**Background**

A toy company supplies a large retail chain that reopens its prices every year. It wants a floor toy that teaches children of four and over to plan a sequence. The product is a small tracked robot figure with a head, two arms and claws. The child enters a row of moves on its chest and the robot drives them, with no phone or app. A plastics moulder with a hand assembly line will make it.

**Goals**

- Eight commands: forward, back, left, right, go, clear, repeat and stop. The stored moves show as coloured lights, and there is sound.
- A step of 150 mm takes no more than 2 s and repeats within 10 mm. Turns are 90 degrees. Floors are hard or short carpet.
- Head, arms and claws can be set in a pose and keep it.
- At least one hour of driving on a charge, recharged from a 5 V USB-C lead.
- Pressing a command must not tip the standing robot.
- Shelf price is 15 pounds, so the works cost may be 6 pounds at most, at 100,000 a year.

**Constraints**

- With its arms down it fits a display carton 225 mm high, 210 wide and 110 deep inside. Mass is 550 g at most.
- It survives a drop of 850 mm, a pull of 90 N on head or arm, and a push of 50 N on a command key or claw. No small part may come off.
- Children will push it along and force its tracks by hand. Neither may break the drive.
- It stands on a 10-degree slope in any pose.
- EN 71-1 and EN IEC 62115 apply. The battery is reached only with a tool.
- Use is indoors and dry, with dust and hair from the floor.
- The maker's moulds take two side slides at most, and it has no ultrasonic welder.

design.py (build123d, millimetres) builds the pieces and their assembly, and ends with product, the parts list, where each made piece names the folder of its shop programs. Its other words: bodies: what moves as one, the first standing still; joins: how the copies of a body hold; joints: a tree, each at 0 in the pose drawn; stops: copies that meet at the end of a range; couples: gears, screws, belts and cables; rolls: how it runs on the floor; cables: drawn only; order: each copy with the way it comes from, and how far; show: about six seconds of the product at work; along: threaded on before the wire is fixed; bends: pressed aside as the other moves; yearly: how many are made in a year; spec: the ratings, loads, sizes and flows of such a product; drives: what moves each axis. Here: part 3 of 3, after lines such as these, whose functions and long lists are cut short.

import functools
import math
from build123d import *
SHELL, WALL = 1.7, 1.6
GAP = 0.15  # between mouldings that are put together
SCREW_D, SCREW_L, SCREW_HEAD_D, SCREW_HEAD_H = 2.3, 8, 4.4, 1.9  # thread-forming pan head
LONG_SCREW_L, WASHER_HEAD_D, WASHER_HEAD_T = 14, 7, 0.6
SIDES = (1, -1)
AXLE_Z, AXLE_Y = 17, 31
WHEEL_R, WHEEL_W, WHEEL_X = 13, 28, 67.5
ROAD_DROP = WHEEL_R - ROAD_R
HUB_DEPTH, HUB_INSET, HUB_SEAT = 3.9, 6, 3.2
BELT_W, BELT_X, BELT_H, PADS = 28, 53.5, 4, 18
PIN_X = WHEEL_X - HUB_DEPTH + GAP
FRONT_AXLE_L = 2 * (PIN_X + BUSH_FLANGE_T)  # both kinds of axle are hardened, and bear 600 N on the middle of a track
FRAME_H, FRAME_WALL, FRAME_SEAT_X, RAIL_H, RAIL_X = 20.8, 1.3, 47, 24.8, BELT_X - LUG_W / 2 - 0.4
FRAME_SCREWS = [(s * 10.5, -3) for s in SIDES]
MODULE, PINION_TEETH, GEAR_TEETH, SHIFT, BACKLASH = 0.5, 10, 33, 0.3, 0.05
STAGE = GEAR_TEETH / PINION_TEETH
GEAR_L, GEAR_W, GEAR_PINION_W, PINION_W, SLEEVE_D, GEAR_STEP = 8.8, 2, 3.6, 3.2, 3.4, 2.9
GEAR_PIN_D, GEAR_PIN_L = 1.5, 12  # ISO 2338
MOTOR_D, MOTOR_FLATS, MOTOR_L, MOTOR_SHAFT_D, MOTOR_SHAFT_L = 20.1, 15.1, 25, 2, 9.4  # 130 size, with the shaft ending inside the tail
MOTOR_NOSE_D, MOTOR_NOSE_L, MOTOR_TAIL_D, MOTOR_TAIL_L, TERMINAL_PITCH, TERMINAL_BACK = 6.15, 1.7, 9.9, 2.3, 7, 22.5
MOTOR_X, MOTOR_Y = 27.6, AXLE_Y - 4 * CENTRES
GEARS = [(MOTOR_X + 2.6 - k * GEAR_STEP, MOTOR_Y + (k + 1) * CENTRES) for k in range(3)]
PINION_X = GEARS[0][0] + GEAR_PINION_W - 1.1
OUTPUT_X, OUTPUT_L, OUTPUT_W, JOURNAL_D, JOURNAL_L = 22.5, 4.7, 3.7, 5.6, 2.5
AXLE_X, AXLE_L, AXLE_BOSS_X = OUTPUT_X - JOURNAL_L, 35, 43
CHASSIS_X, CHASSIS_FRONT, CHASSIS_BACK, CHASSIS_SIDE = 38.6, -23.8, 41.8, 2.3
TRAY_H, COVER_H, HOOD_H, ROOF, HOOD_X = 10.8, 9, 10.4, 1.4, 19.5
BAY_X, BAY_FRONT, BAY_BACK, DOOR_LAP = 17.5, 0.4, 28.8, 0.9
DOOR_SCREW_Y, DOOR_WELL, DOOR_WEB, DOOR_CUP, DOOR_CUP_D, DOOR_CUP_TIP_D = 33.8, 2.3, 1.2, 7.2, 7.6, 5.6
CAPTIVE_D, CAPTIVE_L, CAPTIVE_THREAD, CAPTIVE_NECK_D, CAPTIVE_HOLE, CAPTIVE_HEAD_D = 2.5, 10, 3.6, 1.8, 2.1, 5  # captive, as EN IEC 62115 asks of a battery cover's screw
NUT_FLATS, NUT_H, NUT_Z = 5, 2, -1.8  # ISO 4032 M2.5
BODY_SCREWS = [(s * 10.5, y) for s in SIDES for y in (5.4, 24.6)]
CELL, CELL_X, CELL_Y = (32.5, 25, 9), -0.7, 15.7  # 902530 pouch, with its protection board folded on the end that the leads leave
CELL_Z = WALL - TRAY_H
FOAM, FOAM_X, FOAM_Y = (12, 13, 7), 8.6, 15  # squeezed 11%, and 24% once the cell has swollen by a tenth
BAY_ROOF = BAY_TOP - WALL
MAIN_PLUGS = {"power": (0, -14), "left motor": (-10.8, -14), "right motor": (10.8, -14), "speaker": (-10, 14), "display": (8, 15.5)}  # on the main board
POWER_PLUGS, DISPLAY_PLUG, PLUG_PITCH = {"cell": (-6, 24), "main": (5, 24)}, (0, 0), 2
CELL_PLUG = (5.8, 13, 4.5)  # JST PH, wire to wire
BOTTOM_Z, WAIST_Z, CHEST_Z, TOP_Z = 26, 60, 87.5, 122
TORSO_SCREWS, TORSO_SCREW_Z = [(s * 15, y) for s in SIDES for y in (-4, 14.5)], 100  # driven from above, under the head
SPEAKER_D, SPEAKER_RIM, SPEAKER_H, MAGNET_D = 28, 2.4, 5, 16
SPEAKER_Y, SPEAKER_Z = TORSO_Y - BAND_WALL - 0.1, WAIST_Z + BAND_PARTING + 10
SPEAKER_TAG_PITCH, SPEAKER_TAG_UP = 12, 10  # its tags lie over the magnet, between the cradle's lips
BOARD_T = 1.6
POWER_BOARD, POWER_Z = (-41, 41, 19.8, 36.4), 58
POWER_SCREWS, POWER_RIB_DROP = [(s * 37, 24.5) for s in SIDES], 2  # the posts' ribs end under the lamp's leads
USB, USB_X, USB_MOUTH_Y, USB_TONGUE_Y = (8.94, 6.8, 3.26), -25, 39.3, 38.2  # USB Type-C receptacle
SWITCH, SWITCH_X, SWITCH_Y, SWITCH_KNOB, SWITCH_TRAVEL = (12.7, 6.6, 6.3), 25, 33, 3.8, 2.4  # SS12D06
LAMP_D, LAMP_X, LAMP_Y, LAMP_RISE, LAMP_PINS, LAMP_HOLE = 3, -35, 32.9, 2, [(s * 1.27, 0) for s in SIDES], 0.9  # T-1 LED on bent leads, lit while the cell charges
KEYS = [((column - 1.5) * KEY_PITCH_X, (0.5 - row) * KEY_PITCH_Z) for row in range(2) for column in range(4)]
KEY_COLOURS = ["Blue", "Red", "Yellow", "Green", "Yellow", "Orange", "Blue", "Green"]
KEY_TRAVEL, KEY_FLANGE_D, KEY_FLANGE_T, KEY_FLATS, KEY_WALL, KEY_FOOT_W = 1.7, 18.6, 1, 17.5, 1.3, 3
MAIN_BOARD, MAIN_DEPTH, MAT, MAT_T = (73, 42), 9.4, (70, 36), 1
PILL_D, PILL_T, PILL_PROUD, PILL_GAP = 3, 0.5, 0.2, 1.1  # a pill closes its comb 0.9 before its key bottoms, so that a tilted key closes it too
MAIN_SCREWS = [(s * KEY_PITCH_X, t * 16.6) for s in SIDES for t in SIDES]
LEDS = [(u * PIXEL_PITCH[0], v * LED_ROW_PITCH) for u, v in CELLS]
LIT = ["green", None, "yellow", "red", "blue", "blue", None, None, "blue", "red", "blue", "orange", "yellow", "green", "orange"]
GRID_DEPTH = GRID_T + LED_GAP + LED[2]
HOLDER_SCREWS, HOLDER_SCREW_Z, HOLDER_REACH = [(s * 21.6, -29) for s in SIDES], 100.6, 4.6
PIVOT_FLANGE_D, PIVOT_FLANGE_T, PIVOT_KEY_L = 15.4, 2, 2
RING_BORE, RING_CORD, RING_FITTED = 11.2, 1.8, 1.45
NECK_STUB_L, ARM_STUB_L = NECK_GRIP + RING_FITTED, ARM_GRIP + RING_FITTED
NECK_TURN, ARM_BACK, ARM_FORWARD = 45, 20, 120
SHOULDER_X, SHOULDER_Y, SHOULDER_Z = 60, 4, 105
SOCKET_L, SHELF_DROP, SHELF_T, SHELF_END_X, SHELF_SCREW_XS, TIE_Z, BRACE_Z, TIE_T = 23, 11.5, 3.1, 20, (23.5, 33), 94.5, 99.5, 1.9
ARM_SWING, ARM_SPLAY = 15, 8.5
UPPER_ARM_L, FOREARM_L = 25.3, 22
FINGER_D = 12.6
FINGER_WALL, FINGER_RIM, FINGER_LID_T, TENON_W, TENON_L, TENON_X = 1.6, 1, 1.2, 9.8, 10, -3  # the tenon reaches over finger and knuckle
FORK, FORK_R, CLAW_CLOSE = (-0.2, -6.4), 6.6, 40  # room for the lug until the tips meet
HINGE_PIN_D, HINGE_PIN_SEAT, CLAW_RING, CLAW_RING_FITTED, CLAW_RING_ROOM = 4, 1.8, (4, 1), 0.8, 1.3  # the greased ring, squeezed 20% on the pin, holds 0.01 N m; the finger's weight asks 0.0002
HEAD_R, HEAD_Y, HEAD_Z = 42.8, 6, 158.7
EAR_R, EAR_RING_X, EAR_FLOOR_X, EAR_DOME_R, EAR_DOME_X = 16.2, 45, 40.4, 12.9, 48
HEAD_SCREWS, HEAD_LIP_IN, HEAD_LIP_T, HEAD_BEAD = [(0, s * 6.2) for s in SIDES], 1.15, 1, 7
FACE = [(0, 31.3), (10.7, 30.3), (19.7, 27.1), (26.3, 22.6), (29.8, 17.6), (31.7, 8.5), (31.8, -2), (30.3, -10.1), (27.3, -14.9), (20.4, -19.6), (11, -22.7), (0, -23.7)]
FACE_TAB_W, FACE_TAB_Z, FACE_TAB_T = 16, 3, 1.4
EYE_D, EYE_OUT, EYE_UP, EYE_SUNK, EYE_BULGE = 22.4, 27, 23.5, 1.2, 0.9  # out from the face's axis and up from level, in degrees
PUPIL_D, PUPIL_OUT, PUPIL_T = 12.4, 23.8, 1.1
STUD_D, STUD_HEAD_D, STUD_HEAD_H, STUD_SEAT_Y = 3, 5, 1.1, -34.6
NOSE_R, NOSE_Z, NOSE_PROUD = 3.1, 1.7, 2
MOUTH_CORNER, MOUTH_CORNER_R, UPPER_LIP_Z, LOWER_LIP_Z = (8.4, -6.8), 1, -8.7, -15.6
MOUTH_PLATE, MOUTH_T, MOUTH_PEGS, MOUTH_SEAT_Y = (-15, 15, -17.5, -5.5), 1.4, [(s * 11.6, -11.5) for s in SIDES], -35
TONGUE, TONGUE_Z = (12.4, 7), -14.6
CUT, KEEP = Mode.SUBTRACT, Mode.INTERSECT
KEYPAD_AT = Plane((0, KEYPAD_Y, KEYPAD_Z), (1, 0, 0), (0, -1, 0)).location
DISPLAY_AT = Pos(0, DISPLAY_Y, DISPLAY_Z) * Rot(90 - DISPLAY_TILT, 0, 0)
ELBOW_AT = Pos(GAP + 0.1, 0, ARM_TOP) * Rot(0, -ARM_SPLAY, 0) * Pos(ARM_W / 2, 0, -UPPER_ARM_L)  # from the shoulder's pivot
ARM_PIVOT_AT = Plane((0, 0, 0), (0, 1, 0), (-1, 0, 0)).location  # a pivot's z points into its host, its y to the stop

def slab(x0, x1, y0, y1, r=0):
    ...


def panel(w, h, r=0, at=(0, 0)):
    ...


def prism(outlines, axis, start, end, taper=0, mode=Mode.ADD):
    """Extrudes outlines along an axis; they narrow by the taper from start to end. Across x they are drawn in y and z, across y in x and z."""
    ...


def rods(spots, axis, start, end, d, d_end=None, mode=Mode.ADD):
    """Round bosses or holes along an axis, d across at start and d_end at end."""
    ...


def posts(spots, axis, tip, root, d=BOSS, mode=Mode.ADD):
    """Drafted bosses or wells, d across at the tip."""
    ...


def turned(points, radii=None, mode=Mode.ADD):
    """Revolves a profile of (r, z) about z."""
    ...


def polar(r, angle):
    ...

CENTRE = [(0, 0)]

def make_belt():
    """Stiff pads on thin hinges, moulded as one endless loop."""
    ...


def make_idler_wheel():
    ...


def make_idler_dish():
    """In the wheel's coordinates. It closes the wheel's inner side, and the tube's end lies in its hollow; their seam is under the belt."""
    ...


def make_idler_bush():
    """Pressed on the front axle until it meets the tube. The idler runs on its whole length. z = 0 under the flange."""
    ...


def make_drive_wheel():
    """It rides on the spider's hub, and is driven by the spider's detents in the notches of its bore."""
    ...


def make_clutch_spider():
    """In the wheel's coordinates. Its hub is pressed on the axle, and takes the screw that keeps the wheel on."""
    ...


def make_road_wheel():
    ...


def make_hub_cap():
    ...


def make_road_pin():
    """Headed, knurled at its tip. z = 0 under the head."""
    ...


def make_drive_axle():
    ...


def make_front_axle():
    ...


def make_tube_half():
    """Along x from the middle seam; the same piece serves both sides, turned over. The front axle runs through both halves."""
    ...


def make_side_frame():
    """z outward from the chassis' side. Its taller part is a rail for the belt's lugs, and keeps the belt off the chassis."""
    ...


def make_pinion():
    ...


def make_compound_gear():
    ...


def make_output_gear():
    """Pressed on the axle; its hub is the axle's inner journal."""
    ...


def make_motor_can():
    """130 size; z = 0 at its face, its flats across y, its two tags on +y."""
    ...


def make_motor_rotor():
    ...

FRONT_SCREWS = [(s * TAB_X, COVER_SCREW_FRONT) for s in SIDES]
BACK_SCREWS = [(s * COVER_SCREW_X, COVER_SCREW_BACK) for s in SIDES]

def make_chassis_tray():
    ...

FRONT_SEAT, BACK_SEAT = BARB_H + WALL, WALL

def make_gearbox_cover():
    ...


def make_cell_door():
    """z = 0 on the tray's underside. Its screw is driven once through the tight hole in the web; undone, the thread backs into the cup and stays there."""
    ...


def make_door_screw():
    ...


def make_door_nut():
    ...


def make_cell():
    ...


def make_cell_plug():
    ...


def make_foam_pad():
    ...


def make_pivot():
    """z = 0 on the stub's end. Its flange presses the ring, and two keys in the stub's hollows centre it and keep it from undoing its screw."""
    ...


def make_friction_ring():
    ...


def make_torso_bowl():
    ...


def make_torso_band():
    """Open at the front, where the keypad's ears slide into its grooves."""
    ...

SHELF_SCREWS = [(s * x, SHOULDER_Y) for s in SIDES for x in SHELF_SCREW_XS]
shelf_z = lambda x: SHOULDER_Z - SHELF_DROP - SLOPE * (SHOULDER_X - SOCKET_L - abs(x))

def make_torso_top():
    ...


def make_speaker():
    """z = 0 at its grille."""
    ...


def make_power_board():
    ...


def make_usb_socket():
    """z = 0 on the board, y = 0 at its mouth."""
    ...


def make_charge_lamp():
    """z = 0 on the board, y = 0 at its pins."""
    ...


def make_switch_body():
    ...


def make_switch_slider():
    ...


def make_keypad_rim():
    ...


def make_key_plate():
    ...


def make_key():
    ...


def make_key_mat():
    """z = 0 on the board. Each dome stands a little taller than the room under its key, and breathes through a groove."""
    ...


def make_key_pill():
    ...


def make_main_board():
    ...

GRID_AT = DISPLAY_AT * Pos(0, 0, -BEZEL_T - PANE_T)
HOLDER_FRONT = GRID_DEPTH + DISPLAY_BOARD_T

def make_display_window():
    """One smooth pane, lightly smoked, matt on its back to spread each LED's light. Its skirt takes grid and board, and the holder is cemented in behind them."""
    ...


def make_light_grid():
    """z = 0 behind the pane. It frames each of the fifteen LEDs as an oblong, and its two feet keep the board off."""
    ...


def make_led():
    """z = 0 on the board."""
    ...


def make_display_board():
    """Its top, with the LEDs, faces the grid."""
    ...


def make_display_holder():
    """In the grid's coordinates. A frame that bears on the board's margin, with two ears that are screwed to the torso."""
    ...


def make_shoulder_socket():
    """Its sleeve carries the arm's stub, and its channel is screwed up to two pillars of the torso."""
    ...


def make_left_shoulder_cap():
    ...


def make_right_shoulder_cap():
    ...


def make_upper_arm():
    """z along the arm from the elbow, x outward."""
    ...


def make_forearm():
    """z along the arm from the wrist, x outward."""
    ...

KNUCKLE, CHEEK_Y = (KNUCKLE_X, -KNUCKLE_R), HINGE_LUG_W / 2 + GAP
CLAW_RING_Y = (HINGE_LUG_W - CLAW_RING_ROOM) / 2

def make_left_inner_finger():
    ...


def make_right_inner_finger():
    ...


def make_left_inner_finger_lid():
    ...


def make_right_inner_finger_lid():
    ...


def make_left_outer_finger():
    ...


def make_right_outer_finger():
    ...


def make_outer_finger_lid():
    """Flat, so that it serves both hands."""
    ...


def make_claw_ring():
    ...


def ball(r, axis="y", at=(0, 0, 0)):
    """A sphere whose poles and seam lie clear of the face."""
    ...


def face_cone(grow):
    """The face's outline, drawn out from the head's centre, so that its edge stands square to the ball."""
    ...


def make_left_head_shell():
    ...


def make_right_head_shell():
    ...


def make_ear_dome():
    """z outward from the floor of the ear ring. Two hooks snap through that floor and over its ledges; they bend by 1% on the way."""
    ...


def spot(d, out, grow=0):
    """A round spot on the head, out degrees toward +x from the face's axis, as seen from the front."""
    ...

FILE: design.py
def eye_ball(sunk):
    """The ball whose cap is the eye's front."""
    rim = math.sqrt(HEAD_R ** 2 - EYE_D ** 2 / 4) + 0.1
    rise = HEAD_R + EYE_BULGE - rim
    r = (EYE_D ** 2 / 4 + rise ** 2) / (2 * rise)
    x, y = polar(HEAD_R + EYE_BULGE - r, EYE_OUT - 90)
    return ball(r - sunk, at=(x, y, 0))


EYES = [Rot(0, -EYE_UP, 0), Rot(0, EYE_UP - 180, 0)]
STUD_X = HEAD_R * math.sin(math.radians(PUPIL_OUT))
STUD_HOLES = [polar(STUD_X, angle) for angle in (EYE_UP, 180 - EYE_UP)]


def patch(outline, outer, inner=None):
    """What lies behind an outline between two balls, on the face's side."""
    with BuildPart() as part:
        prism(outline, "y", -HEAD_R - 5, -20)
        if outer:
            add(outer, mode=KEEP)
        if inner:
            add(inner, mode=CUT)
    return part.part

def make_eye():
    with BuildPart() as eye:
        add(patch(spot(EYE_D, EYE_OUT), eye_ball(0), ball(HEAD_R - EYE_SUNK)))
        add(patch(spot(PUPIL_D, PUPIL_OUT, 0.08), None, eye_ball(PUPIL_T - 0.3)), mode=CUT)
        rods([(STUD_X, 0)], "y", -HEAD_R - 2, -20, STUD_D + 0.25, mode=CUT)
    return eye.part


STUD_TAIL = STUD_HEAD_H * (STUD_HEAD_D / STUD_D) ** 2


def studs(spots, root, seat, staked):
    """Studs along y that are staked over a seat, or as moulded."""
    posts(spots, "y", seat, root, STUD_D)
    if staked:
        rods(spots, "y", seat, seat + STUD_HEAD_H, STUD_HEAD_D)
    else:
        rods(spots, "y", seat, seat + STUD_TAIL, STUD_D, STUD_D - 0.08)


def make_eye_stud(staked=True):
    """The pupil: its stem passes through eye and face and is staked inside."""
    with BuildPart() as stud:
        studs([(STUD_X, 0)], -HEAD_R, STUD_SEAT_Y, staked)
        add(eye_ball(0.2), mode=KEEP)
        add(patch(spot(PUPIL_D, PUPIL_OUT), eye_ball(-0.3), eye_ball(PUPIL_T - 0.3)))
    return stud.part


def smile(inset=0):
    x, z = MOUTH_CORNER[0] - inset, MOUTH_CORNER[1] - inset
    with BuildSketch() as sketch:
        with BuildLine():
            for lip in (UPPER_LIP_Z - inset, LOWER_LIP_Z + inset):
                ThreePointArc((-x, z), (0, lip), (x, z))
        make_face()
        fillet(sketch.vertices(), MOUTH_CORNER_R)
    return sketch.sketch


def make_face_panel(staked=True):
    inner = HEAD_R - SHELL
    edge = FACE[6][0] * inner / HEAD_R
    tabs = [slab(s * (edge - 3.5), s * (edge + 2), FACE_TAB_Z - FACE_TAB_W / 2, FACE_TAB_Z + FACE_TAB_W / 2) for s in SIDES]
    with BuildPart() as seats:
        posts(STUD_HOLES, "y", STUD_SEAT_Y, -HEAD_R, STUD_HEAD_D + 1)
        add(ball(inner + 0.2), mode=KEEP)
    with BuildPart() as face:
        add(ball(HEAD_R))
        add(ball(inner), mode=CUT)
        add(patch(tabs, ball(inner + 0.5), ball(inner - 0.5)))
        add(face_cone(1), mode=KEEP)
        add(patch(tabs, ball(inner - 0.08), ball(inner - FACE_TAB_T)))  # they hook behind the shells
        add(ball(NOSE_R, at=(0, NOSE_R - NOSE_PROUD - HEAD_R, NOSE_Z)) - ball(HEAD_R - 1))
        for at in EYES:
            add(at * patch(spot(EYE_D, EYE_OUT, 1.2), ball(inner + 0.3), ball(inner - 0.8)))
        add(seats.part)
        for at in EYES:
            add(at * patch(spot(EYE_D, EYE_OUT, 0.1), None, ball(HEAD_R - EYE_SUNK)), mode=CUT)
        posts(STUD_HOLES, "y", STUD_SEAT_Y, -HEAD_R, STUD_D + GAP, CUT)
        prism(smile(), "y", -HEAD_R - 1, -30, mode=CUT)
        studs(MOUTH_PEGS, -math.sqrt((inner + 1) ** 2 - MOUTH_PEGS[0][0] ** 2 - MOUTH_PEGS[0][1] ** 2), MOUTH_SEAT_Y, staked)
    return face.part


def make_mouth():
    inner = HEAD_R - SHELL
    with BuildSketch() as tongue:
        with Locations((0, TONGUE_Z)):
            Ellipse(TONGUE[0] / 2, TONGUE[1] / 2)
        add(smile(0.2), mode=KEEP)
    with BuildPart() as seats:
        rods(MOUTH_PEGS, "y", -HEAD_R, MOUTH_SEAT_Y, STUD_HEAD_D + 1)
        add(ball(inner - 0.5), mode=KEEP)
    with BuildPart() as mouth:
        add(patch(slab(*MOUTH_PLATE, 3), ball(inner), ball(inner - MOUTH_T)))
        add(patch(tongue.sketch, ball(inner + 1.2), ball(inner - 0.5)))
        add(seats.part)
        rods(MOUTH_PEGS, "y", -HEAD_R, MOUTH_SEAT_Y, STUD_D + GAP, mode=CUT)
    return mouth.part


def tapping_screw(length, head):
    r, point = SCREW_D / 2, 0.8 * SCREW_D
    with BuildPart() as screw:
        turned([(0, -length), (0.25, -length), (r, point - length), (r, 0), *head, (SCREW_HEAD_D / 2, 1.1), (1.45, SCREW_HEAD_H), (0, SCREW_HEAD_H)])
        prism([panel(2.2, 0.5), panel(0.5, 2.2)], "z", SCREW_HEAD_H, 0.9, mode=CUT)
    return screw.part


def make_screw(length=SCREW_L):
    return tapping_screw(length, [(SCREW_HEAD_D / 2, 0)])


def make_washer_screw():
    return tapping_screw(SCREW_L, [(WASHER_HEAD_D / 2, 0), (WASHER_HEAD_D / 2, WASHER_HEAD_T), (SCREW_HEAD_D / 2, WASHER_HEAD_T)])


def make_gear_pin():
    with BuildPart() as pin:
        rods(CENTRE, "z", 0, GEAR_PIN_L, GEAR_PIN_D)
        chamfer(pin.edges().filter_by(GeomType.CIRCLE), 0.15)
    return pin.part


# Where the copies stand

def outward(side, x, y, z, upright=True):
    """z points outward on that side; x runs backward unless the piece has to stay upright."""
    return Plane((side * x, y, z), (0, side if upright else 1, 0), (side, 0, 0)).location


def arm_at(side):
    return Pos(side * SHOULDER_X, SHOULDER_Y, SHOULDER_Z) * Rot(-ARM_SWING, 0, 0) * Rot(0, 0, 90 - 90 * side)


def wrist_at(side):
    return arm_at(side) * ELBOW_AT * Pos(0, 0, -FOREARM_L)


def knuckle_at(side):
    return wrist_at(side) * Pos(KNUCKLE[0], 0, KNUCKLE[1])


def point(location, x=0, y=0, z=0):
    return [round(v, 2) for v in (location * Pos(x, y, z)).position]


def heading(location, x=0, y=0, z=1):
    return [round(a - b, 4) for a, b in zip((location * Pos(x, y, z)).position, location.position)]


UP = Rot(180, 0, 0)  # a screw that is driven upward
CHASSIS_AT, HEAD_AT = Pos(0, 0, AXLE_Z), Pos(0, HEAD_Y, HEAD_Z)
PIVOTS = [Pos(0, HEAD_Y, TOP_Z), *(arm_at(s) * ARM_PIVOT_AT for s in SIDES)]
STUB_ENDS = [at * Pos(0, 0, length) for at, length in zip(PIVOTS, (NECK_STUB_L, ARM_STUB_L, ARM_STUB_L))]
WHEELS = {"drive": (AXLE_Y, AXLE_Z), "idler": (-AXLE_Y, AXLE_Z), "road": (0, AXLE_Z - ROAD_DROP)}
MAIN_AT = KEYPAD_AT * Pos(0, 0, -MAIN_DEPTH) * Rot(0, 180, 0)
DISPLAY_BOARD_AT = GRID_AT * Pos(0, 0, -HOLDER_FRONT)
SWITCH_AT = Pos(SWITCH_X, SWITCH_Y, POWER_Z + BOARD_T)
CELL_TOP, PLUG_Z = AXLE_Z + CELL_Z + CELL[2], AXLE_Z + BAY_ROOF - CELL_PLUG[2]
keys_of = lambda colour: [KEYPAD_AT * Pos(x, y, 0) for (x, y), own in zip(KEYS, KEY_COLOURS) if own == colour]
leds_lit = lambda colour: [GRID_AT * Pos(x, y, -GRID_DEPTH) for (x, y), own in zip(LEDS, LIT) if own == colour]
wheels_of = lambda kind, x=WHEEL_X: [outward(s, x, *WHEELS[kind], upright=False) for s in SIDES]

if __name__ == "__main__":
    screw, key, led, hub_cap, pivot, ring = make_screw(), make_key(), make_led(), make_hub_cap(), make_pivot(), make_friction_ring()
    belt, drive_wheel, idler_wheel, idler_dish, road_wheel = make_belt(), make_drive_wheel(), make_idler_wheel(), make_idler_dish(), make_road_wheel()
    bush, road_pin, axle, tube, frame = make_idler_bush(), make_road_pin(), make_drive_axle(), make_tube_half(), make_side_frame()
    can, rotor, pinion, gear, gear_pin = make_motor_can(), make_motor_rotor(), make_pinion(), make_compound_gear(), make_gear_pin()
    output_gear, spider, long_screw, washer_screw, pad, pill = make_output_gear(), make_clutch_spider(), make_screw(LONG_SCREW_L), make_washer_screw(), make_foam_pad(), make_key_pill()
    socket, upper_arm, forearm, eye, eye_stud, ear = make_shoulder_socket(), make_upper_arm(), make_forearm(), make_eye(), make_eye_stud(), make_ear_dome()
    finger_lid, claw_ring = make_outer_finger_lid(), make_claw_ring()
    assembly = Compound(children=[
        CHASSIS_AT * make_chassis_tray(),  # Chassis tray-1
        CHASSIS_AT * make_gearbox_cover(),  # Gearbox cover-1
        *[CHASSIS_AT * Pos(x, y, BACK_SEAT) * screw for x, y in BACK_SCREWS],  # Cover screw
        *[CHASSIS_AT * Pos(x, y, FRONT_SEAT) * long_screw for x, y in FRONT_SCREWS],  # Tube screw
        *[outward(s, MOTOR_X, MOTOR_Y, AXLE_Z) * can for s in SIDES],  # Motor can
        *[outward(s, MOTOR_X, MOTOR_Y, AXLE_Z) * rotor for s in SIDES],  # Motor rotor
        *[outward(s, PINION_X, MOTOR_Y, AXLE_Z, False) * pinion for s in SIDES],  # Pinion
        *[outward(s, x, y, AXLE_Z, False) * gear for s in SIDES for x, y in GEARS],  # Compound gear
        *[outward(s, x + (GEAR_L - GEAR_PIN_L) / 2, y, AXLE_Z) * gear_pin for s in SIDES for x, y in GEARS],  # Gear pin
        *[at * output_gear for at in wheels_of("drive", OUTPUT_X)],  # Output gear
        *[at * spider for at in wheels_of("drive")],  # Clutch spider
        *[at * axle for at in wheels_of("drive", AXLE_X)],  # Drive axle
        *[Pos(0, -AXLE_Y, AXLE_Z) * Rot(0, 90 - 90 * s, 0) * tube for s in SIDES],  # Tube half
        *[outward(s, CHASSIS_X, 0, AXLE_Z) * frame for s in SIDES],  # Side frame
        *[outward(s, FRAME_SEAT_X + WALL, y, AXLE_Z + z) * screw for s in SIDES for y, z in FRAME_SCREWS],  # Frame screw
        *[at * drive_wheel for at in wheels_of("drive")],  # Drive wheel
        *[at * washer_screw for at in wheels_of("drive", WHEEL_X - HUB_DEPTH + GAP)],  # Wheel screw
        *[at * idler_wheel for at in wheels_of("idler")],  # Idler wheel
        *[at * idler_dish for at in wheels_of("idler")],  # Idler dish
        *[at * road_wheel for at in wheels_of("road")],  # Road wheel
        outward(1, -FRONT_AXLE_L / 2, *WHEELS["idler"]) * make_front_axle(),  # Front axle-1
        *[at * bush for at in wheels_of("idler", PIN_X)],  # Idler bush
        *[at * road_pin for at in wheels_of("road", PIN_X)],  # Road pin
        *[at * hub_cap for kind in WHEELS for at in wheels_of(kind)],  # Hub cap
        *[outward(s, BELT_X, 0, AXLE_Z, False) * belt for s in SIDES],  # Track belt
        CHASSIS_AT * Pos(CELL_X, CELL_Y, CELL_Z) * make_cell(),  # Cell-1
        Pos(0, FOAM_Y, PLUG_Z) * make_cell_plug(),  # Cell plug-1
        *[Pos(s * FOAM_X, FOAM_Y, CELL_TOP) * pad for s in SIDES],  # Foam pad
        CHASSIS_AT * Pos(0, 0, -TRAY_H) * make_cell_door(),  # Cell door-1
        CHASSIS_AT * Pos(0, DOOR_SCREW_Y, DOOR_WELL - TRAY_H) * UP * make_door_screw(),  # Door screw-1
        CHASSIS_AT * Pos(0, DOOR_SCREW_Y, NUT_Z) * make_door_nut(),  # Door nut-1
        *[CHASSIS_AT * Pos(x, y, BAY_ROOF) * UP * screw for x, y in BODY_SCREWS],  # Body screw
        Pos(0, 0, WAIST_Z) * make_torso_bowl(),  # Torso bowl-1
        Pos(0, 0, WAIST_Z) * make_torso_band(),  # Torso band-1
        Pos(0, 0, CHEST_Z) * make_torso_top(),  # Torso top-1
        *[Pos(x, y, TORSO_SCREW_Z + WALL) * screw for x, y in TORSO_SCREWS],  # Torso screw
        Pos(0, 0, POWER_Z) * make_power_board(),  # Power board-1
        *[Pos(x, y, POWER_Z + BOARD_T) * screw for x, y in POWER_SCREWS],  # Power board screw
        Pos(USB_X, USB_MOUTH_Y, POWER_Z + BOARD_T) * make_usb_socket(),  # USB socket-1
        Pos(LAMP_X, LAMP_Y, POWER_Z + BOARD_T) * make_charge_lamp(),  # Charge lamp-1
        SWITCH_AT * make_switch_body(),  # Power switch-1
        SWITCH_AT * Pos(SWITCH_TRAVEL / 2, 0, SWITCH[2] / 2) * make_switch_slider(),  # Switch slider-1
        Pos(0, SPEAKER_Y, SPEAKER_Z) * Rot(90, 0, 0) * make_speaker(),  # Speaker-1
        KEYPAD_AT * make_keypad_rim(),  # Keypad rim-1
        KEYPAD_AT * make_key_plate(),  # Key plate-1
        *[at * key for at in keys_of("Blue")],  # Blue key
        *[at * key for at in keys_of("Red")],  # Red key
        *[at * key for at in keys_of("Yellow")],  # Yellow key
        *[at * key for at in keys_of("Green")],  # Green key
        *[at * key for at in keys_of("Orange")],  # Orange key
        KEYPAD_AT * Pos(0, 0, -MAIN_DEPTH) * make_key_mat(),  # Key mat-1
        *[KEYPAD_AT * Pos(x, y, PILL_GAP - MAIN_DEPTH) * pill for x, y in KEYS],  # Key pill
        MAIN_AT * make_main_board(),  # Main board-1
        *[MAIN_AT * Pos(x, y, BOARD_T) * screw for x, y in MAIN_SCREWS],  # Main board screw
        GRID_AT * make_display_window(),  # Display window-1
        GRID_AT * make_light_grid(),  # Light grid-1
        DISPLAY_BOARD_AT * make_display_board(),  # Display board-1
        *[at * led for at in leds_lit("blue")],  # RGB LED lit blue
        *[at * led for at in leds_lit("red")],  # RGB LED lit red
        *[at * led for at in leds_lit("yellow")],  # RGB LED lit yellow
        *[at * led for at in leds_lit("green")],  # RGB LED lit green
        *[at * led for at in leds_lit("orange")],  # RGB LED lit orange
        *[at * led for at in leds_lit(None)],  # RGB LED unlit
        GRID_AT * make_display_holder(),  # Display holder-1
        *[Pos(x, y, HOLDER_SCREW_Z - WALL) * UP * screw for x, y in HOLDER_SCREWS],  # Holder screw
        *[outward(s, SHOULDER_X, SHOULDER_Y, SHOULDER_Z) * socket for s in SIDES],  # Shoulder socket
        outward(1, SHOULDER_X, SHOULDER_Y, SHOULDER_Z) * make_left_shoulder_cap(),  # Left shoulder cap-1
        outward(-1, SHOULDER_X, SHOULDER_Y, SHOULDER_Z) * make_right_shoulder_cap(),  # Right shoulder cap-1
        *[Pos(x, y, 2 * (SHOULDER_Z - SHELF_DROP) - SHELF_T - shelf_z(x)) * UP * long_screw for x, y in SHELF_SCREWS],  # Shoulder screw
        *[at * pivot for at in STUB_ENDS],  # Pivot
        *[at * Pos(0, 0, -RING_FITTED / 2) * ring for at in STUB_ENDS],  # Friction ring
        *[at * Pos(0, 0, PIVOT_FLANGE_T) * washer_screw for at in STUB_ENDS],  # Pivot screw
        *[arm_at(s) * ELBOW_AT * upper_arm for s in SIDES],  # Upper arm
        *[wrist_at(s) * forearm for s in SIDES],  # Forearm
        wrist_at(1) * make_left_inner_finger(),  # Left inner finger-1
        wrist_at(1) * make_left_outer_finger(),  # Left outer finger-1
        wrist_at(-1) * make_right_inner_finger(),  # Right inner finger-1
        wrist_at(-1) * make_right_outer_finger(),  # Right outer finger-1
        wrist_at(1) * make_left_inner_finger_lid(),  # Left inner finger lid-1
        wrist_at(-1) * make_right_inner_finger_lid(),  # Right inner finger lid-1
        *[wrist_at(s) * Pos(0, s * (FINGER_D - FINGER_LID_T) / 2, 0) * finger_lid for s in SIDES],  # Outer finger lid
        *[knuckle_at(s) * Pos(0, s * CLAW_RING_Y, 0) * Rot(90, 0, 0) * claw_ring for s in SIDES],  # Claw ring
        *[wrist_at(s) * Pos(TENON_X, 0, TENON_L + WALL) * screw for s in SIDES],  # Finger screw
        HEAD_AT * make_left_head_shell(),  # Left head shell-1
        HEAD_AT * make_right_head_shell(),  # Right head shell-1
        *[outward(-1, WALL, HEAD_Y + y, HEAD_Z + z) * screw for y, z in HEAD_SCREWS],  # Head screw
        *[outward(s, EAR_FLOOR_X, HEAD_Y, HEAD_Z) * ear for s in SIDES],  # Ear dome
        HEAD_AT * make_face_panel(),  # Face panel-1
        *[HEAD_AT * at * eye for at in EYES],  # Eye
        *[HEAD_AT * at * eye_stud for at in EYES],  # Eye stud
        HEAD_AT * make_mouth(),  # Mouth-1
    ])


# The product

def copies(name, *numbers):
    return [f"{name}-{n}" for n in numbers]


def made(name, finish, material="ABS", folder=None, **more):
    return {name: {"folder": folder or name.lower().replace(" ", "_"), "material": material, "finish": finish, **more}}


def put(names, way, travel, **more):
    return {"put": [names] if isinstance(names, str) else names, "from": way, "travel": travel, **more}


def rolled_in(group, y):
    """One shaft at a time: its gear is brought into mesh with the pinion ahead of it, and rolled down into its seats."""
    return {"put": [group], "turn": {"at": [0, y - MODULE * GEAR_TEETH / 2, AXLE_Z], "axis": [1, 0, 0], "angle": 18}, "path": [[0, 1.3, 0.4], [0, 0, 22]]}


PLASTIC = {"Blue": "#1590cf plastic", "Red": "#d92b2b plastic", "Yellow": "#f0cd22 plastic", "Green": "#86c035 plastic", "Orange": "#ee7418 plastic"}
BLUE, RED, YELLOW, GREEN, ORANGE = PLASTIC.values()
WHITE, DARK, ACETAL, WIRE_STEEL, AXLE_STEEL = "white plastic", "#1d1d1f plastic", "acetal (POM)", "cold-heading steel C10C", "bolt steel 23MnB4"
MOTOR = "130 brushed DC motor 3.7 V 12000 rpm, stall 1.8 mN m at 0.9 A, with knurled shaft 36.5 long that ends inside the tail, and 100 nF suppression capacitor"
SLIDE_SWITCH = "slide switch SS12D06, right angle, 3 A"
SCREWS = {SCREW_L: ["Cover", "Frame", "Body", "Torso", "Power board", "Main board", "Holder", "Finger", "Head"], LONG_SCREW_L: ["Tube", "Shoulder"]}
HANDS = [(1, 1, "left"), (2, -1, "right")]  # copy number, side, name
KEY_COPIES = [f"{colour} key-{KEY_COLOURS[:k + 1].count(colour)}" for k, colour in enumerate(KEY_COLOURS)]
KEY_JOINTS = [f"{use} key" for use in ("left", "back", "right", "go", "forward", "clear", "repeat", "stop")]
RGB_LED = "addressable RGB LED WS2812B, 5050 with black body, 3.3 to 5.3 V, 20 mA a colour"
LED_NAMES = [f"RGB LED lit {colour}" if colour else "RGB LED unlit" for colour in LIT]
LED_COPIES = [f"{name}-{LED_NAMES[:k + 1].count(name)}" for k, name in enumerate(LED_NAMES)]
PILLS = copies("Key pill", *range(1, len(KEYS) + 1))
ABOVE, BELOW, FRONT, BEHIND = [0, 0, 1], [0, 0, -1], [0, -1, 0], [0, 1, 0]
TRACK_AXIS = [1, 0, 0]
TOY_PULL, CHILD_PUSH = 90, 50  # newtons; the pull is the ten-second tension test for toys, no lasting load

pieces = {
    **made("Chassis tray", ORANGE), **made("Gearbox cover", DARK), **made("Cell door", ORANGE), **made("Tube half", ORANGE), **made("Side frame", GREEN),
    **made("Pinion", WHITE, ACETAL), **made("Compound gear", WHITE, ACETAL), **made("Output gear", WHITE, ACETAL), **made("Clutch spider", WHITE, ACETAL), **made("Pivot", WHITE, ACETAL),
    **made("Idler bush", WHITE, ACETAL), **made("Drive axle", "zinc steel", AXLE_STEEL), **made("Front axle", "zinc steel", AXLE_STEEL), **made("Road pin", "zinc steel", WIRE_STEEL),
    **made("Drive wheel", ORANGE), **made("Idler wheel", ORANGE), **made("Idler dish", ORANGE), **made("Road wheel", ORANGE), **made("Hub cap", GREEN), **made("Track belt", "#1c86c0 plastic", "TPE"),
    **made("Foam pad", "black foam", "foam"), **made("Torso bowl", RED), **made("Torso band", RED), **made("Torso top", YELLOW),
    **made("Keypad rim", YELLOW), **made("Key plate", "#a3a3a6 plastic"), **made("Key mat", "#d8dcd8 plastic", "silicone"),
    **made("Main board", "green", "FR4"), **made("Power board", "green", "FR4"), **made("Display board", "black", "FR4"),
    **made("Display window", "clear", "PC"), **made("Light grid", DARK), **made("Display holder", DARK),
    **{name: {"bought": RGB_LED, "finish": PLASTIC[colour.capitalize()] if colour else DARK, "material": "PA6", "grams": 0.1} for name, colour in zip(LED_NAMES, LIT)},
    **made("Shoulder socket", GREEN), **made("Left shoulder cap", GREEN), **made("Right shoulder cap", GREEN), **made("Upper arm", ORANGE), **made("Forearm", YELLOW),
    **made("Left inner finger", GREEN), **made("Right inner finger", GREEN), **made("Left outer finger", RED), **made("Right outer finger", RED),
    **made("Left inner finger lid", GREEN), **made("Right inner finger lid", GREEN), **made("Outer finger lid", RED),
    **made("Left head shell", BLUE), **made("Right head shell", BLUE), **made("Face panel", BLUE, set=True), **made("Ear dome", YELLOW),
    **made("Eye", WHITE), **made("Eye stud", DARK, set=True), **made("Mouth", DARK),
    "Motor can": {"bought": MOTOR, "finish": "zinc steel", "material": "steel", "grams": 12},
    "Motor rotor": {"bought": MOTOR, "finish": "steel", "material": "steel", "grams": 5},
    "Gear pin": {"bought": "ISO2338 1.5x12"},
    "Friction ring": {"bought": f"ORING {RING_BORE}x{RING_CORD}"},
    "Claw ring": {"bought": "ORING {}x{}".format(*CLAW_RING)},
    "Cell": {"bought": "lithium polymer cell 902530, 3.7 V 0.65 Ah, with protection circuit and thermistor", "finish": "aluminium", "grams": 13},  # the thermistor acts on the cell's own circuit, so two leads leave it
    "Cell plug": {"bought": "JST PH wire-to-wire plug and socket, 2 A", "finish": WHITE, "material": "PA6", "grams": 0.5},
    "Speaker": {"bought": "speaker 28 mm, 8 ohm 0.5 W", "finish": "black plastic", "grams": 5},
    "USB socket": {"bought": "USB Type-C receptacle, 6 pins, 5 V 3 A", "finish": "steel", "material": "steel", "grams": 0.7},
    "Power switch": {"bought": SLIDE_SWITCH, "finish": "steel", "grams": 1.5},
    "Switch slider": {"bought": SLIDE_SWITCH, "finish": "black plastic", "material": "PA6", "grams": 0.2},
    **{f"{use} screw": {"bought": f"TAPPING {SCREW_D}x{length}"} for length, uses in SCREWS.items() for use in uses},
    "Door screw": {"bought": f"captive pan head screw M{CAPTIVE_D}x{CAPTIVE_L}, waisted, cross recess", "finish": "zinc steel", "material": "steel", "grams": 0.5,
                   "threads": [{"male": True, "d": CAPTIVE_D, "pitch": 0.45, "from": [0, 0, CAPTIVE_THREAD - CAPTIVE_L], "to": [0, 0, -CAPTIVE_L]}]},
    "Door nut": {"bought": f"ISO4032 M{CAPTIVE_D}"},
    "Key pill": {"bought": f"conductive carbon pill {PILL_D} x {PILL_T} for silicone keypads, 100 ohm", "finish": "black rubber", "material": "silicone", "grams": 0.005},
    "Charge lamp": {"bought": "red LED 3 mm, 2 V 20 mA", "finish": "red plastic", "material": "PC", "grams": 0.1},
    **{f"{use} screw": {"bought": f"thread-forming screw {SCREW_D}x{SCREW_L} with washer head", "finish": "zinc steel", "material": "steel", "grams": 0.5,
                        "threads": [{"male": True, "d": SCREW_D, "pitch": -1, "from": [0, 0, 0], "to": [0, 0, -SCREW_L]}]} for use in ("Wheel", "Pivot")},
}
for colour, finish in PLASTIC.items():
    pieces |= made(f"{colour} key", finish, folder="key")

bodies = {"frame": ["Chassis tray-1"], "switch": ["Switch slider-1"],
          "head": ["Left head shell-1", "Right head shell-1", "Face panel-1", "Mouth-1", *(copy for name in ("Head screw", "Ear dome", "Eye", "Eye stud") for copy in copies(name, 1, 2))]}
joints = [{"name": "neck", "type": "hinge", "on": "frame", "moves": "head", "at": point(PIVOTS[0]), "axis": ABOVE, "range": [-NECK_TURN, NECK_TURN], "holds_by": ["Friction ring-1", "Left head shell-1"]},
          {"name": "power", "type": "slide", "on": "frame", "moves": "switch", "at": point(SWITCH_AT, z=SWITCH[2] / 2), "axis": [-1, 0, 0], "range": [0, SWITCH_TRAVEL], "holds_by": ["Power switch-1", "Switch slider-1"]}]
stops = [{"joint": "neck", "at": NECK_TURN, "between": ["Torso top-1", "Left head shell-1"]}, {"joint": "neck", "at": -NECK_TURN, "between": ["Torso top-1", "Right head shell-1"]},
         *({"joint": "power", "at": at, "between": ["Power switch-1", "Switch slider-1"]} for at in (0, SWITCH_TRAVEL))]
joins = [*([pad, "Cell-1", "glue"] for pad in copies("Foam pad", 1, 2)),  # the pads are self-adhesive
         *([part, "Power board-1", "solder"] for part in ("USB socket-1", "Power switch-1", "Charge lamp-1")), *(["Key mat-1", pill, "overmould"] for pill in PILLS),
         ["Face panel-1", "Mouth-1", "stake"], ["Display window-1", "Display holder-1", "glue"], *([copy, "Display board-1", "solder"] for copy in LED_COPIES)]  # the window takes solvent cement, which doesn't fog it
couples, drives, gear_steps, base_steps, arm_steps = [], [], [], [], []

for name, copy, (x, y) in zip(KEY_JOINTS, KEY_COPIES, KEYS):
    bodies[name] = [copy]
    joints.append({"name": name, "type": "slide", "on": "frame", "moves": name, "at": point(KEYPAD_AT, x, y), "axis": BEHIND, "range": [0, KEY_TRAVEL]})
    stops += [{"joint": name, "at": 0, "between": [copy, "Key plate-1"]}, {"joint": name, "at": KEY_TRAVEL, "between": [copy, "Main board-1"]}]

for n, side, hand in HANDS:
    one, out, Hand = lambda name: f"{name}-{n}", [side, 0, 0], hand.capitalize()
    gears, gear_pins = (copies(name, 3 * n - 2, 3 * n - 1, 3 * n) for name in ("Compound gear", "Gear pin"))
    caps, inner, inner_lid, outer = copies("Hub cap", n, n + 2, n + 4), f"{Hand} inner finger-1", f"{Hand} inner finger lid-1", f"{Hand} outer finger-1"
    shafts = {f"{hand} track": ([one("Drive wheel"), one("Drive axle"), one("Clutch spider"), one("Wheel screw"), one("Output gear"), caps[0]], WHEELS["drive"]),  # one body until the wheel is forced and slips on its spider
              f"{hand} idler": ([one("Idler wheel"), one("Idler dish"), caps[1]], WHEELS["idler"]), f"{hand} road wheel": ([one("Road wheel"), caps[2]], WHEELS["road"]),
              f"{hand} motor": ([one("Motor rotor"), one("Pinion")], (MOTOR_Y, AXLE_Z)), **{f"{hand} gear {k + 1}": ([gears[k]], (GEARS[k][1], AXLE_Z)) for k in range(3)}}
    for name, (members, (y, z)) in shafts.items():
        bodies[name] = members
        joints.append({"name": name, "type": "hinge", "on": "frame", "moves": name, "at": [side * (MOTOR_X if "gear" in name or "motor" in name else BELT_X), y, z], "axis": TRACK_AXIS})
    train = [(f"{hand} track", one("Output gear")), *((f"{hand} gear {k + 1}", gears[k]) for k in (2, 1, 0)), (f"{hand} motor", one("Pinion"))]
    couples += [{"follows": fast, "drive": slow, "ratio": -STAGE, "between": [pinion_copy, gear_copy]} for (slow, gear_copy), (fast, pinion_copy) in zip(train, train[1:])]
    couples += [{"follows": f"{hand} {name}", "drive": f"{hand} track", "between": [one(wheel), one("Drive wheel")], "belt": one("Track belt")} for name, wheel in (("idler", "Idler wheel"), ("road wheel", "Road wheel"))]
    drives.append({"joint": f"{hand} track", "by": [one("Motor can"), one("Motor rotor")], "rated": 0.033, "peak": 0.11, "speed": 600})  # 118.6 to 1 at 66%: the peak is at the 0.7 A that the controller lets through, the speed is without load
    bodies[f"{hand} arm"] = [one("Upper arm"), one("Forearm"), inner, inner_lid, one("Finger screw"), f"Friction ring-{n + 1}", f"Pivot-{n + 1}", f"Pivot screw-{n + 1}"]
    swing = [-ARM_BACK - ARM_SWING, ARM_FORWARD - ARM_SWING]
    joints.append({"name": f"{hand} shoulder", "type": "hinge", "on": "frame", "moves": f"{hand} arm", "at": point(PIVOTS[n]), "axis": [-1, 0, 0], "range": swing, "holds_by": [f"Friction ring-{n + 1}", one("Shoulder socket")]})
    stops += [{"joint": f"{hand} shoulder", "at": at, "between": [one("Upper arm"), f"{Hand} shoulder cap-1"]} for at in swing]
    bodies[f"{hand} claw"] = [outer, one("Outer finger lid"), one("Claw ring")]
    joints.append({"name": f"{hand} claw", "type": "hinge", "on": f"{hand} arm", "moves": f"{hand} claw", "at": point(knuckle_at(side)), "axis": heading(wrist_at(side), y=1, z=0), "range": [0, CLAW_CLOSE], "holds_by": [one("Claw ring"), inner_lid]})
    stops += [{"joint": f"{hand} claw", "at": 0, "between": [outer, one("Forearm")]}, {"joint": f"{hand} claw", "at": CLAW_CLOSE, "between": [outer, inner]}]
    joins += [[one(a), one(b), "press"] for a, b in (("Pinion", "Motor rotor"), ("Output gear", "Drive axle"), ("Clutch spider", "Drive axle"), ("Road pin", "Side frame"))] + [[one("Idler bush"), "Front axle-1", "press"]]
    joins += [[cap, one(wheel), "glue"] for cap, wheel in zip(caps, ("Drive wheel", "Idler wheel", "Road wheel"))]
    joins += [[one("Idler dish"), one("Idler wheel"), "glue"], [inner_lid, inner, "glue"], [one("Outer finger lid"), outer, "glue"]]
    joins += [[one("Forearm"), one("Upper arm"), "glue"], [one("Ear dome"), f"{Hand} head shell-1", "snap"], [one("Eye stud"), "Face panel-1", "stake"]]  # glue is solvent cement, ABS on ABS

    inward, along_arm, behind_hand = [-side, 0, 0], heading(wrist_at(side)), heading(wrist_at(side), y=side, z=0)
    gear_steps += [{"group": f"{hand} motor", "steps": [{"put": [one("Motor can"), one("Motor rotor")]}, put(one("Pinion"), out, 8)]},
                   *({"group": gear, "steps": [{"put": [gear]}, put(pin, out, 14)]} for gear, pin in zip(gears, gear_pins)),
                   {"group": f"{hand} axle", "steps": [{"put": [one("Output gear")]}, put(one("Drive axle"), out, 10), put(one("Clutch spider"), out, 14)]},
                   put(f"@{hand} motor", ABOVE, 25), *(rolled_in(f"@{shaft}", y) for shaft, y in zip((*gears, f"{hand} axle"), (*(y for _, y in GEARS), AXLE_Y)))]
    base_steps += [put(one("Side frame"), out, 15), put(copies("Frame screw", 2 * n - 1, 2 * n), out, 22),
                   {"group": f"{hand} idler", "steps": [{"put": [one("Idler wheel")]}, put(one("Idler dish"), inward, 6)]},
                   put(f"@{hand} idler", out, 30), put([one("Drive wheel"), one("Road wheel")], out, 30), put([one("Wheel screw"), one("Idler bush"), one("Road pin")], out, 40), put(caps, out, 6),
                   {"put": [one("Track belt")], "in_place": "wound"}]  # the endless belt is stretched over the wheels from the side
    arm_steps += [{"group": f"{hand} hand", "steps": [{"put": [inner]}, put(outer, behind_hand, 14), put(one("Claw ring"), behind_hand, 8), put(one("Outer finger lid"), behind_hand, 4), put(inner_lid, behind_hand, 13)]},
                  {"group": f"{hand} arm", "steps": [
        {"put": [one("Forearm")]}, put(f"@{hand} hand", [-v for v in along_arm], 11), put(one("Finger screw"), along_arm, 28), put(one("Upper arm"), along_arm, 8),
        put(f"{Hand} shoulder cap-1", inward, 22), put(one("Shoulder socket"), inward, 16), put(f"Friction ring-{n + 1}", inward, 28), put(f"Pivot-{n + 1}", inward, 28), put(f"Pivot screw-{n + 1}", inward, 32)]},
        put(f"@{hand} arm", out, 42), put(copies("Shoulder screw", 2 * n - 1, 2 * n), BELOW, 18)]

behind_display = heading(DISPLAY_AT, z=-1)
order = [
    {"put": ["Chassis tray-1"]}, put("Door nut-1", ABOVE, 12), *gear_steps,
    {"group": "tube", "steps": [{"put": ["Front axle-1"]}, put("Tube half-1", [1, 0, 0], 70), put("Tube half-2", [-1, 0, 0], 70)]}, put("@tube", ABOVE, 20),
    put("Gearbox cover-1", ABOVE, 15), put(copies("Cover screw", 1, 2) + copies("Tube screw", 1, 2), ABOVE, 20), *base_steps,
    put("Torso bowl-1", ABOVE, 20), put(copies("Body screw", 1, 2, 3, 4), BELOW, 28),  # the motors' leads come up through its floor
    {"group": "power", "steps": [{"put": ["Power board-1"]}, put("USB socket-1", ABOVE, 8), put("Charge lamp-1", ABOVE, 8), put(["Power switch-1", "Switch slider-1"], ABOVE, 8)]},
    put("@power", ABOVE, 50), put(copies("Power board screw", 1, 2), ABOVE, 12), put("Cell plug-1", BELOW, 20), put("Torso band-1", ABOVE, 50), put("Speaker-1", ABOVE, 30),
    {"group": "mat", "steps": [{"put": ["Key mat-1"]}, put(PILLS, BEHIND, 3)]},  # as it comes out of its mould
    {"group": "keypad", "steps": [{"put": ["Keypad rim-1"]}, put("Key plate-1", BEHIND, 12), put(KEY_COPIES, BEHIND, 16), put("@mat", BEHIND, 10), put("Main board-1", BEHIND, 8), put(copies("Main board screw", 1, 2, 3, 4), BEHIND, 10)]},
    put("@keypad", ABOVE, 45),  # the torso stands open on its tracks: the leads of cell, power, motors and speaker are plugged in now
    {"group": "chest", "steps": [
        {"put": ["Torso top-1"]},
        {"group": "matrix", "steps": [{"put": ["Display board-1"]}, put(LED_COPIES, heading(DISPLAY_AT), 4)]},  # as it comes off the placing machine
        {"group": "display", "steps": [{"put": ["Display window-1"]}, put("Light grid-1", behind_display, 8), put("@matrix", behind_display, 8), put("Display holder-1", behind_display, 6)]},
        put("@display", BELOW, 40), put(copies("Holder screw", 1, 2), BELOW, 14), *arm_steps]},
    put("@chest", ABOVE, 70), put(copies("Torso screw", 1, 2, 3, 4), ABOVE, 30),  # the ribbon is plugged in on the way down
    put("Friction ring-1", ABOVE, 5), put("Pivot-1", ABOVE, 8), put("Pivot screw-1", ABOVE, 12),  # the ring clings to the stub's end, under the pivot
    {"group": "face", "steps": [{"put": ["Face panel-1"]}, put(copies("Eye", 1, 2), FRONT, 8), put(copies("Eye stud", 1, 2), FRONT, 14), put("Mouth-1", BEHIND, 12)]},
    put("Left head shell-1", [1, 0, 0], 15), put("@face", [-1, 0, 0], 45), put("Right head shell-1", [-1, 0, 0], 45), put(copies("Head screw", 1, 2), [-1, 0, 0], 55),
    put("Ear dome-1", [1, 0, 0], 16), put("Ear dome-2", [-1, 0, 0], 16),
    {"group": "cell", "steps": [{"put": ["Cell-1"]}, put(copies("Foam pad", 1, 2), ABOVE, 5)]}, put("@cell", BELOW, 22),
    put("Cell door-1", BELOW, 10, turn={"at": [0, BAY_FRONT, AXLE_Z - TRAY_H], "axis": [-1, 0, 0], "angle": 55}), put("Door screw-1", BELOW, 14),
]


def lead(d, finish, *stations):
    return {"d": d, "finish": finish, "through": [["frame", [round(v, 2) for v in at], list(way)] for at, way in stations]}


def on_main(plug, pole=0):
    return point(MAIN_AT, MAIN_PLUGS[plug][0] - pole * PLUG_PITCH, MAIN_PLUGS[plug][1], BOARD_T)


def on_power(plug, pole=0):
    return [POWER_PLUGS[plug][0] + pole * PLUG_PITCH, POWER_PLUGS[plug][1], POWER_Z + BOARD_T]


# Supply rails
#   VBUS  5 V, 0.25 A, from the USB-C socket to the charger and its lamp on the power board.
#   CELL  3.7 V, 2 A at most: cell, plug in the bay, cell leads, resettable fuse and slide switch on the power board.
#   VCC   3.7 V, 2 A at most, switched: the three power leads take it, ground and the wake line, which a plugged-in charger pulls low, to the main board.
#         Switched off, the slide switch lays it to ground through 2.2 ohm, which takes what the motors generate when the robot is pushed along.
# Loads and sensors
#   Left and right motor, 0.9 A each at stall: two bridges of four MOSFETs (4 A) on the main board, by the motor leads. The controller works each gate, with dead time.
#   A shunt for each motor, read by the controller: the commutator's ripple gives the travel, 0.12 mm a pulse; the current is held to 0.7 A, and a motor that stalls is stopped after half a second.
#   Speaker, 0.3 A in pulses: transistor on the main board, by the speaker leads.
#   Fifteen RGB LEDs in five by three, dimmed to 0.1 A in all: each has its own driver, and all hang on one data line of the three-core ribbon.
#   Eight keys: carbon pills on combs of the main board. At the stop key the bridges brake both motors; the slide switch cuts their supply.
# The ribbon lies in a loop of slack, so that it can be plugged in while the chest is held over the torso.
# Hot-melt over the motors' and the speaker's tags relieves the leads, and gears, bores, clutches and friction rings are greased; neither is drawn
cables = [lead(0.8, "grey rubber", (point(DISPLAY_BOARD_AT, DISPLAY_PLUG[0] + core, DISPLAY_PLUG[1]), behind_display), ((core - 4, -10, 94), (0, 0.3, -1)), ((core - 8, -13, 75), FRONT), (on_main("display", -core / PLUG_PITCH), FRONT)) for core in (-1, 0, 1)]
for pole, finish in ((-0.5, "red rubber"), (0.5, "black rubber")):
    x, wire_z = pole * PLUG_PITCH, PLUG_Z + 1.6
    cables += [lead(1.1, finish, ((CELL_X + CELL[0] / 2 - 1.5, 25.6 - x, CELL_TOP), (-0.8, 0, 0.6)), ((7, 25.8 - x, CELL_TOP + 2), (-1, 0, 0)), ((x, FOAM_Y + CELL_PLUG[1] / 2, wire_z), FRONT)),
               lead(1.1, finish, ((x, FOAM_Y - CELL_PLUG[1] / 2, wire_z), FRONT), ((x, 4.5, wire_z), FRONT), ((x, -0.2, wire_z + 4), ABOVE), ((x, -0.2, BOTTOM_Z + 6), ABOVE),
                    ((x - 6, 8, 64), (0, 0.3, 1)), ((x - 6, 17, 74), BEHIND), (on_power("cell", pole), BELOW)),
               lead(0.9, finish, ((pole * SPEAKER_TAG_PITCH, SPEAKER_Y - SPEAKER_RIM, SPEAKER_Z + SPEAKER_TAG_UP), FRONT), ((8 + x, 5, 84), FRONT), ((10 + x, -20, 87.5), FRONT), (on_main("speaker", pole), FRONT))]
    for _, side, hand in HANDS:
        tag = (side * (MOTOR_X - TERMINAL_BACK), MOTOR_Y + side * pole * TERMINAL_PITCH, AXLE_Z + MOTOR_FLATS / 2 + 2)
        cables.append(lead(1.1, finish, (tag, ABOVE), ((*tag[:2], BOTTOM_Z + 8), ABOVE), ((side * 9 + x, -15, 52), ABOVE),
                           ((side * 10 + x, -21, 63), FRONT), (on_main(f"{hand} motor", pole), FRONT)))
for pole, finish in ((-1, "red rubber"), (0, "black rubber"), (1, "white rubber")):
    x = pole * PLUG_PITCH
    cables.append(lead(1.1, finish, (on_power("main", pole), ABOVE), ((5 + x, 16, 73), FRONT), ((x, -18, 60), FRONT), (on_main("power", pole), FRONT)))

product = {
    "name": "Kids coding robot toy",
    "yearly": 100000,
    "pieces": pieces, "bodies": bodies, "joins": joins, "joints": joints, "stops": stops, "couples": couples, "drives": drives,
    "bends": [["Key mat-1", copy] for copy in KEY_COPIES],
    "rolls": {"along": FRONT, "wheels": [[f"{hand} track", f"Drive wheel-{n}"] for n, _, hand in HANDS]},  # the wheels ride on their belts, which run round and carry it on the floor
    "cables": cables, "order": order,
    "show": [{"move": {"power": SWITCH_TRAVEL}, "seconds": 0.2}, {"move": {"forward key": KEY_TRAVEL}, "seconds": 0.2}, {"move": {"forward key": 0, "back key": KEY_TRAVEL}, "seconds": 0.25},
             {"move": {"back key": 0, "go key": KEY_TRAVEL}, "seconds": 0.25}, {"light": True, "move": {"go key": 0}, "seconds": 0.3},
             {"move": {"roll": 150}, "seconds": 1.5}, {"move": {"roll": 0}, "seconds": 1.5},
             {"move": {"left shoulder": 100, "right shoulder": 70, "neck": 40, "left claw": CLAW_CLOSE, "right claw": CLAW_CLOSE}, "seconds": 1},
             {"move": {"left shoulder": 0, "right shoulder": 0, "neck": -30, "left claw": 0, "right claw": 0}, "seconds": 1}],
    "spec": {"grams": 460, "volts": 3.7, "watts": 2, "run_hours": 1, "size": [184, 96, 201], "drop_mm": 850,  # the mass is an estimate
             "loads": [{"on": "Left head shell-1", "newtons": TOY_PULL, "way": ABOVE}, {"on": "Forearm-1", "newtons": TOY_PULL, "way": heading(wrist_at(1), z=-1)},
                       {"on": "Green key-1", "newtons": CHILD_PUSH, "way": BEHIND}, {"on": "Left inner finger-1", "newtons": CHILD_PUSH, "way": heading(wrist_at(1), y=-1, z=0)}]},
}
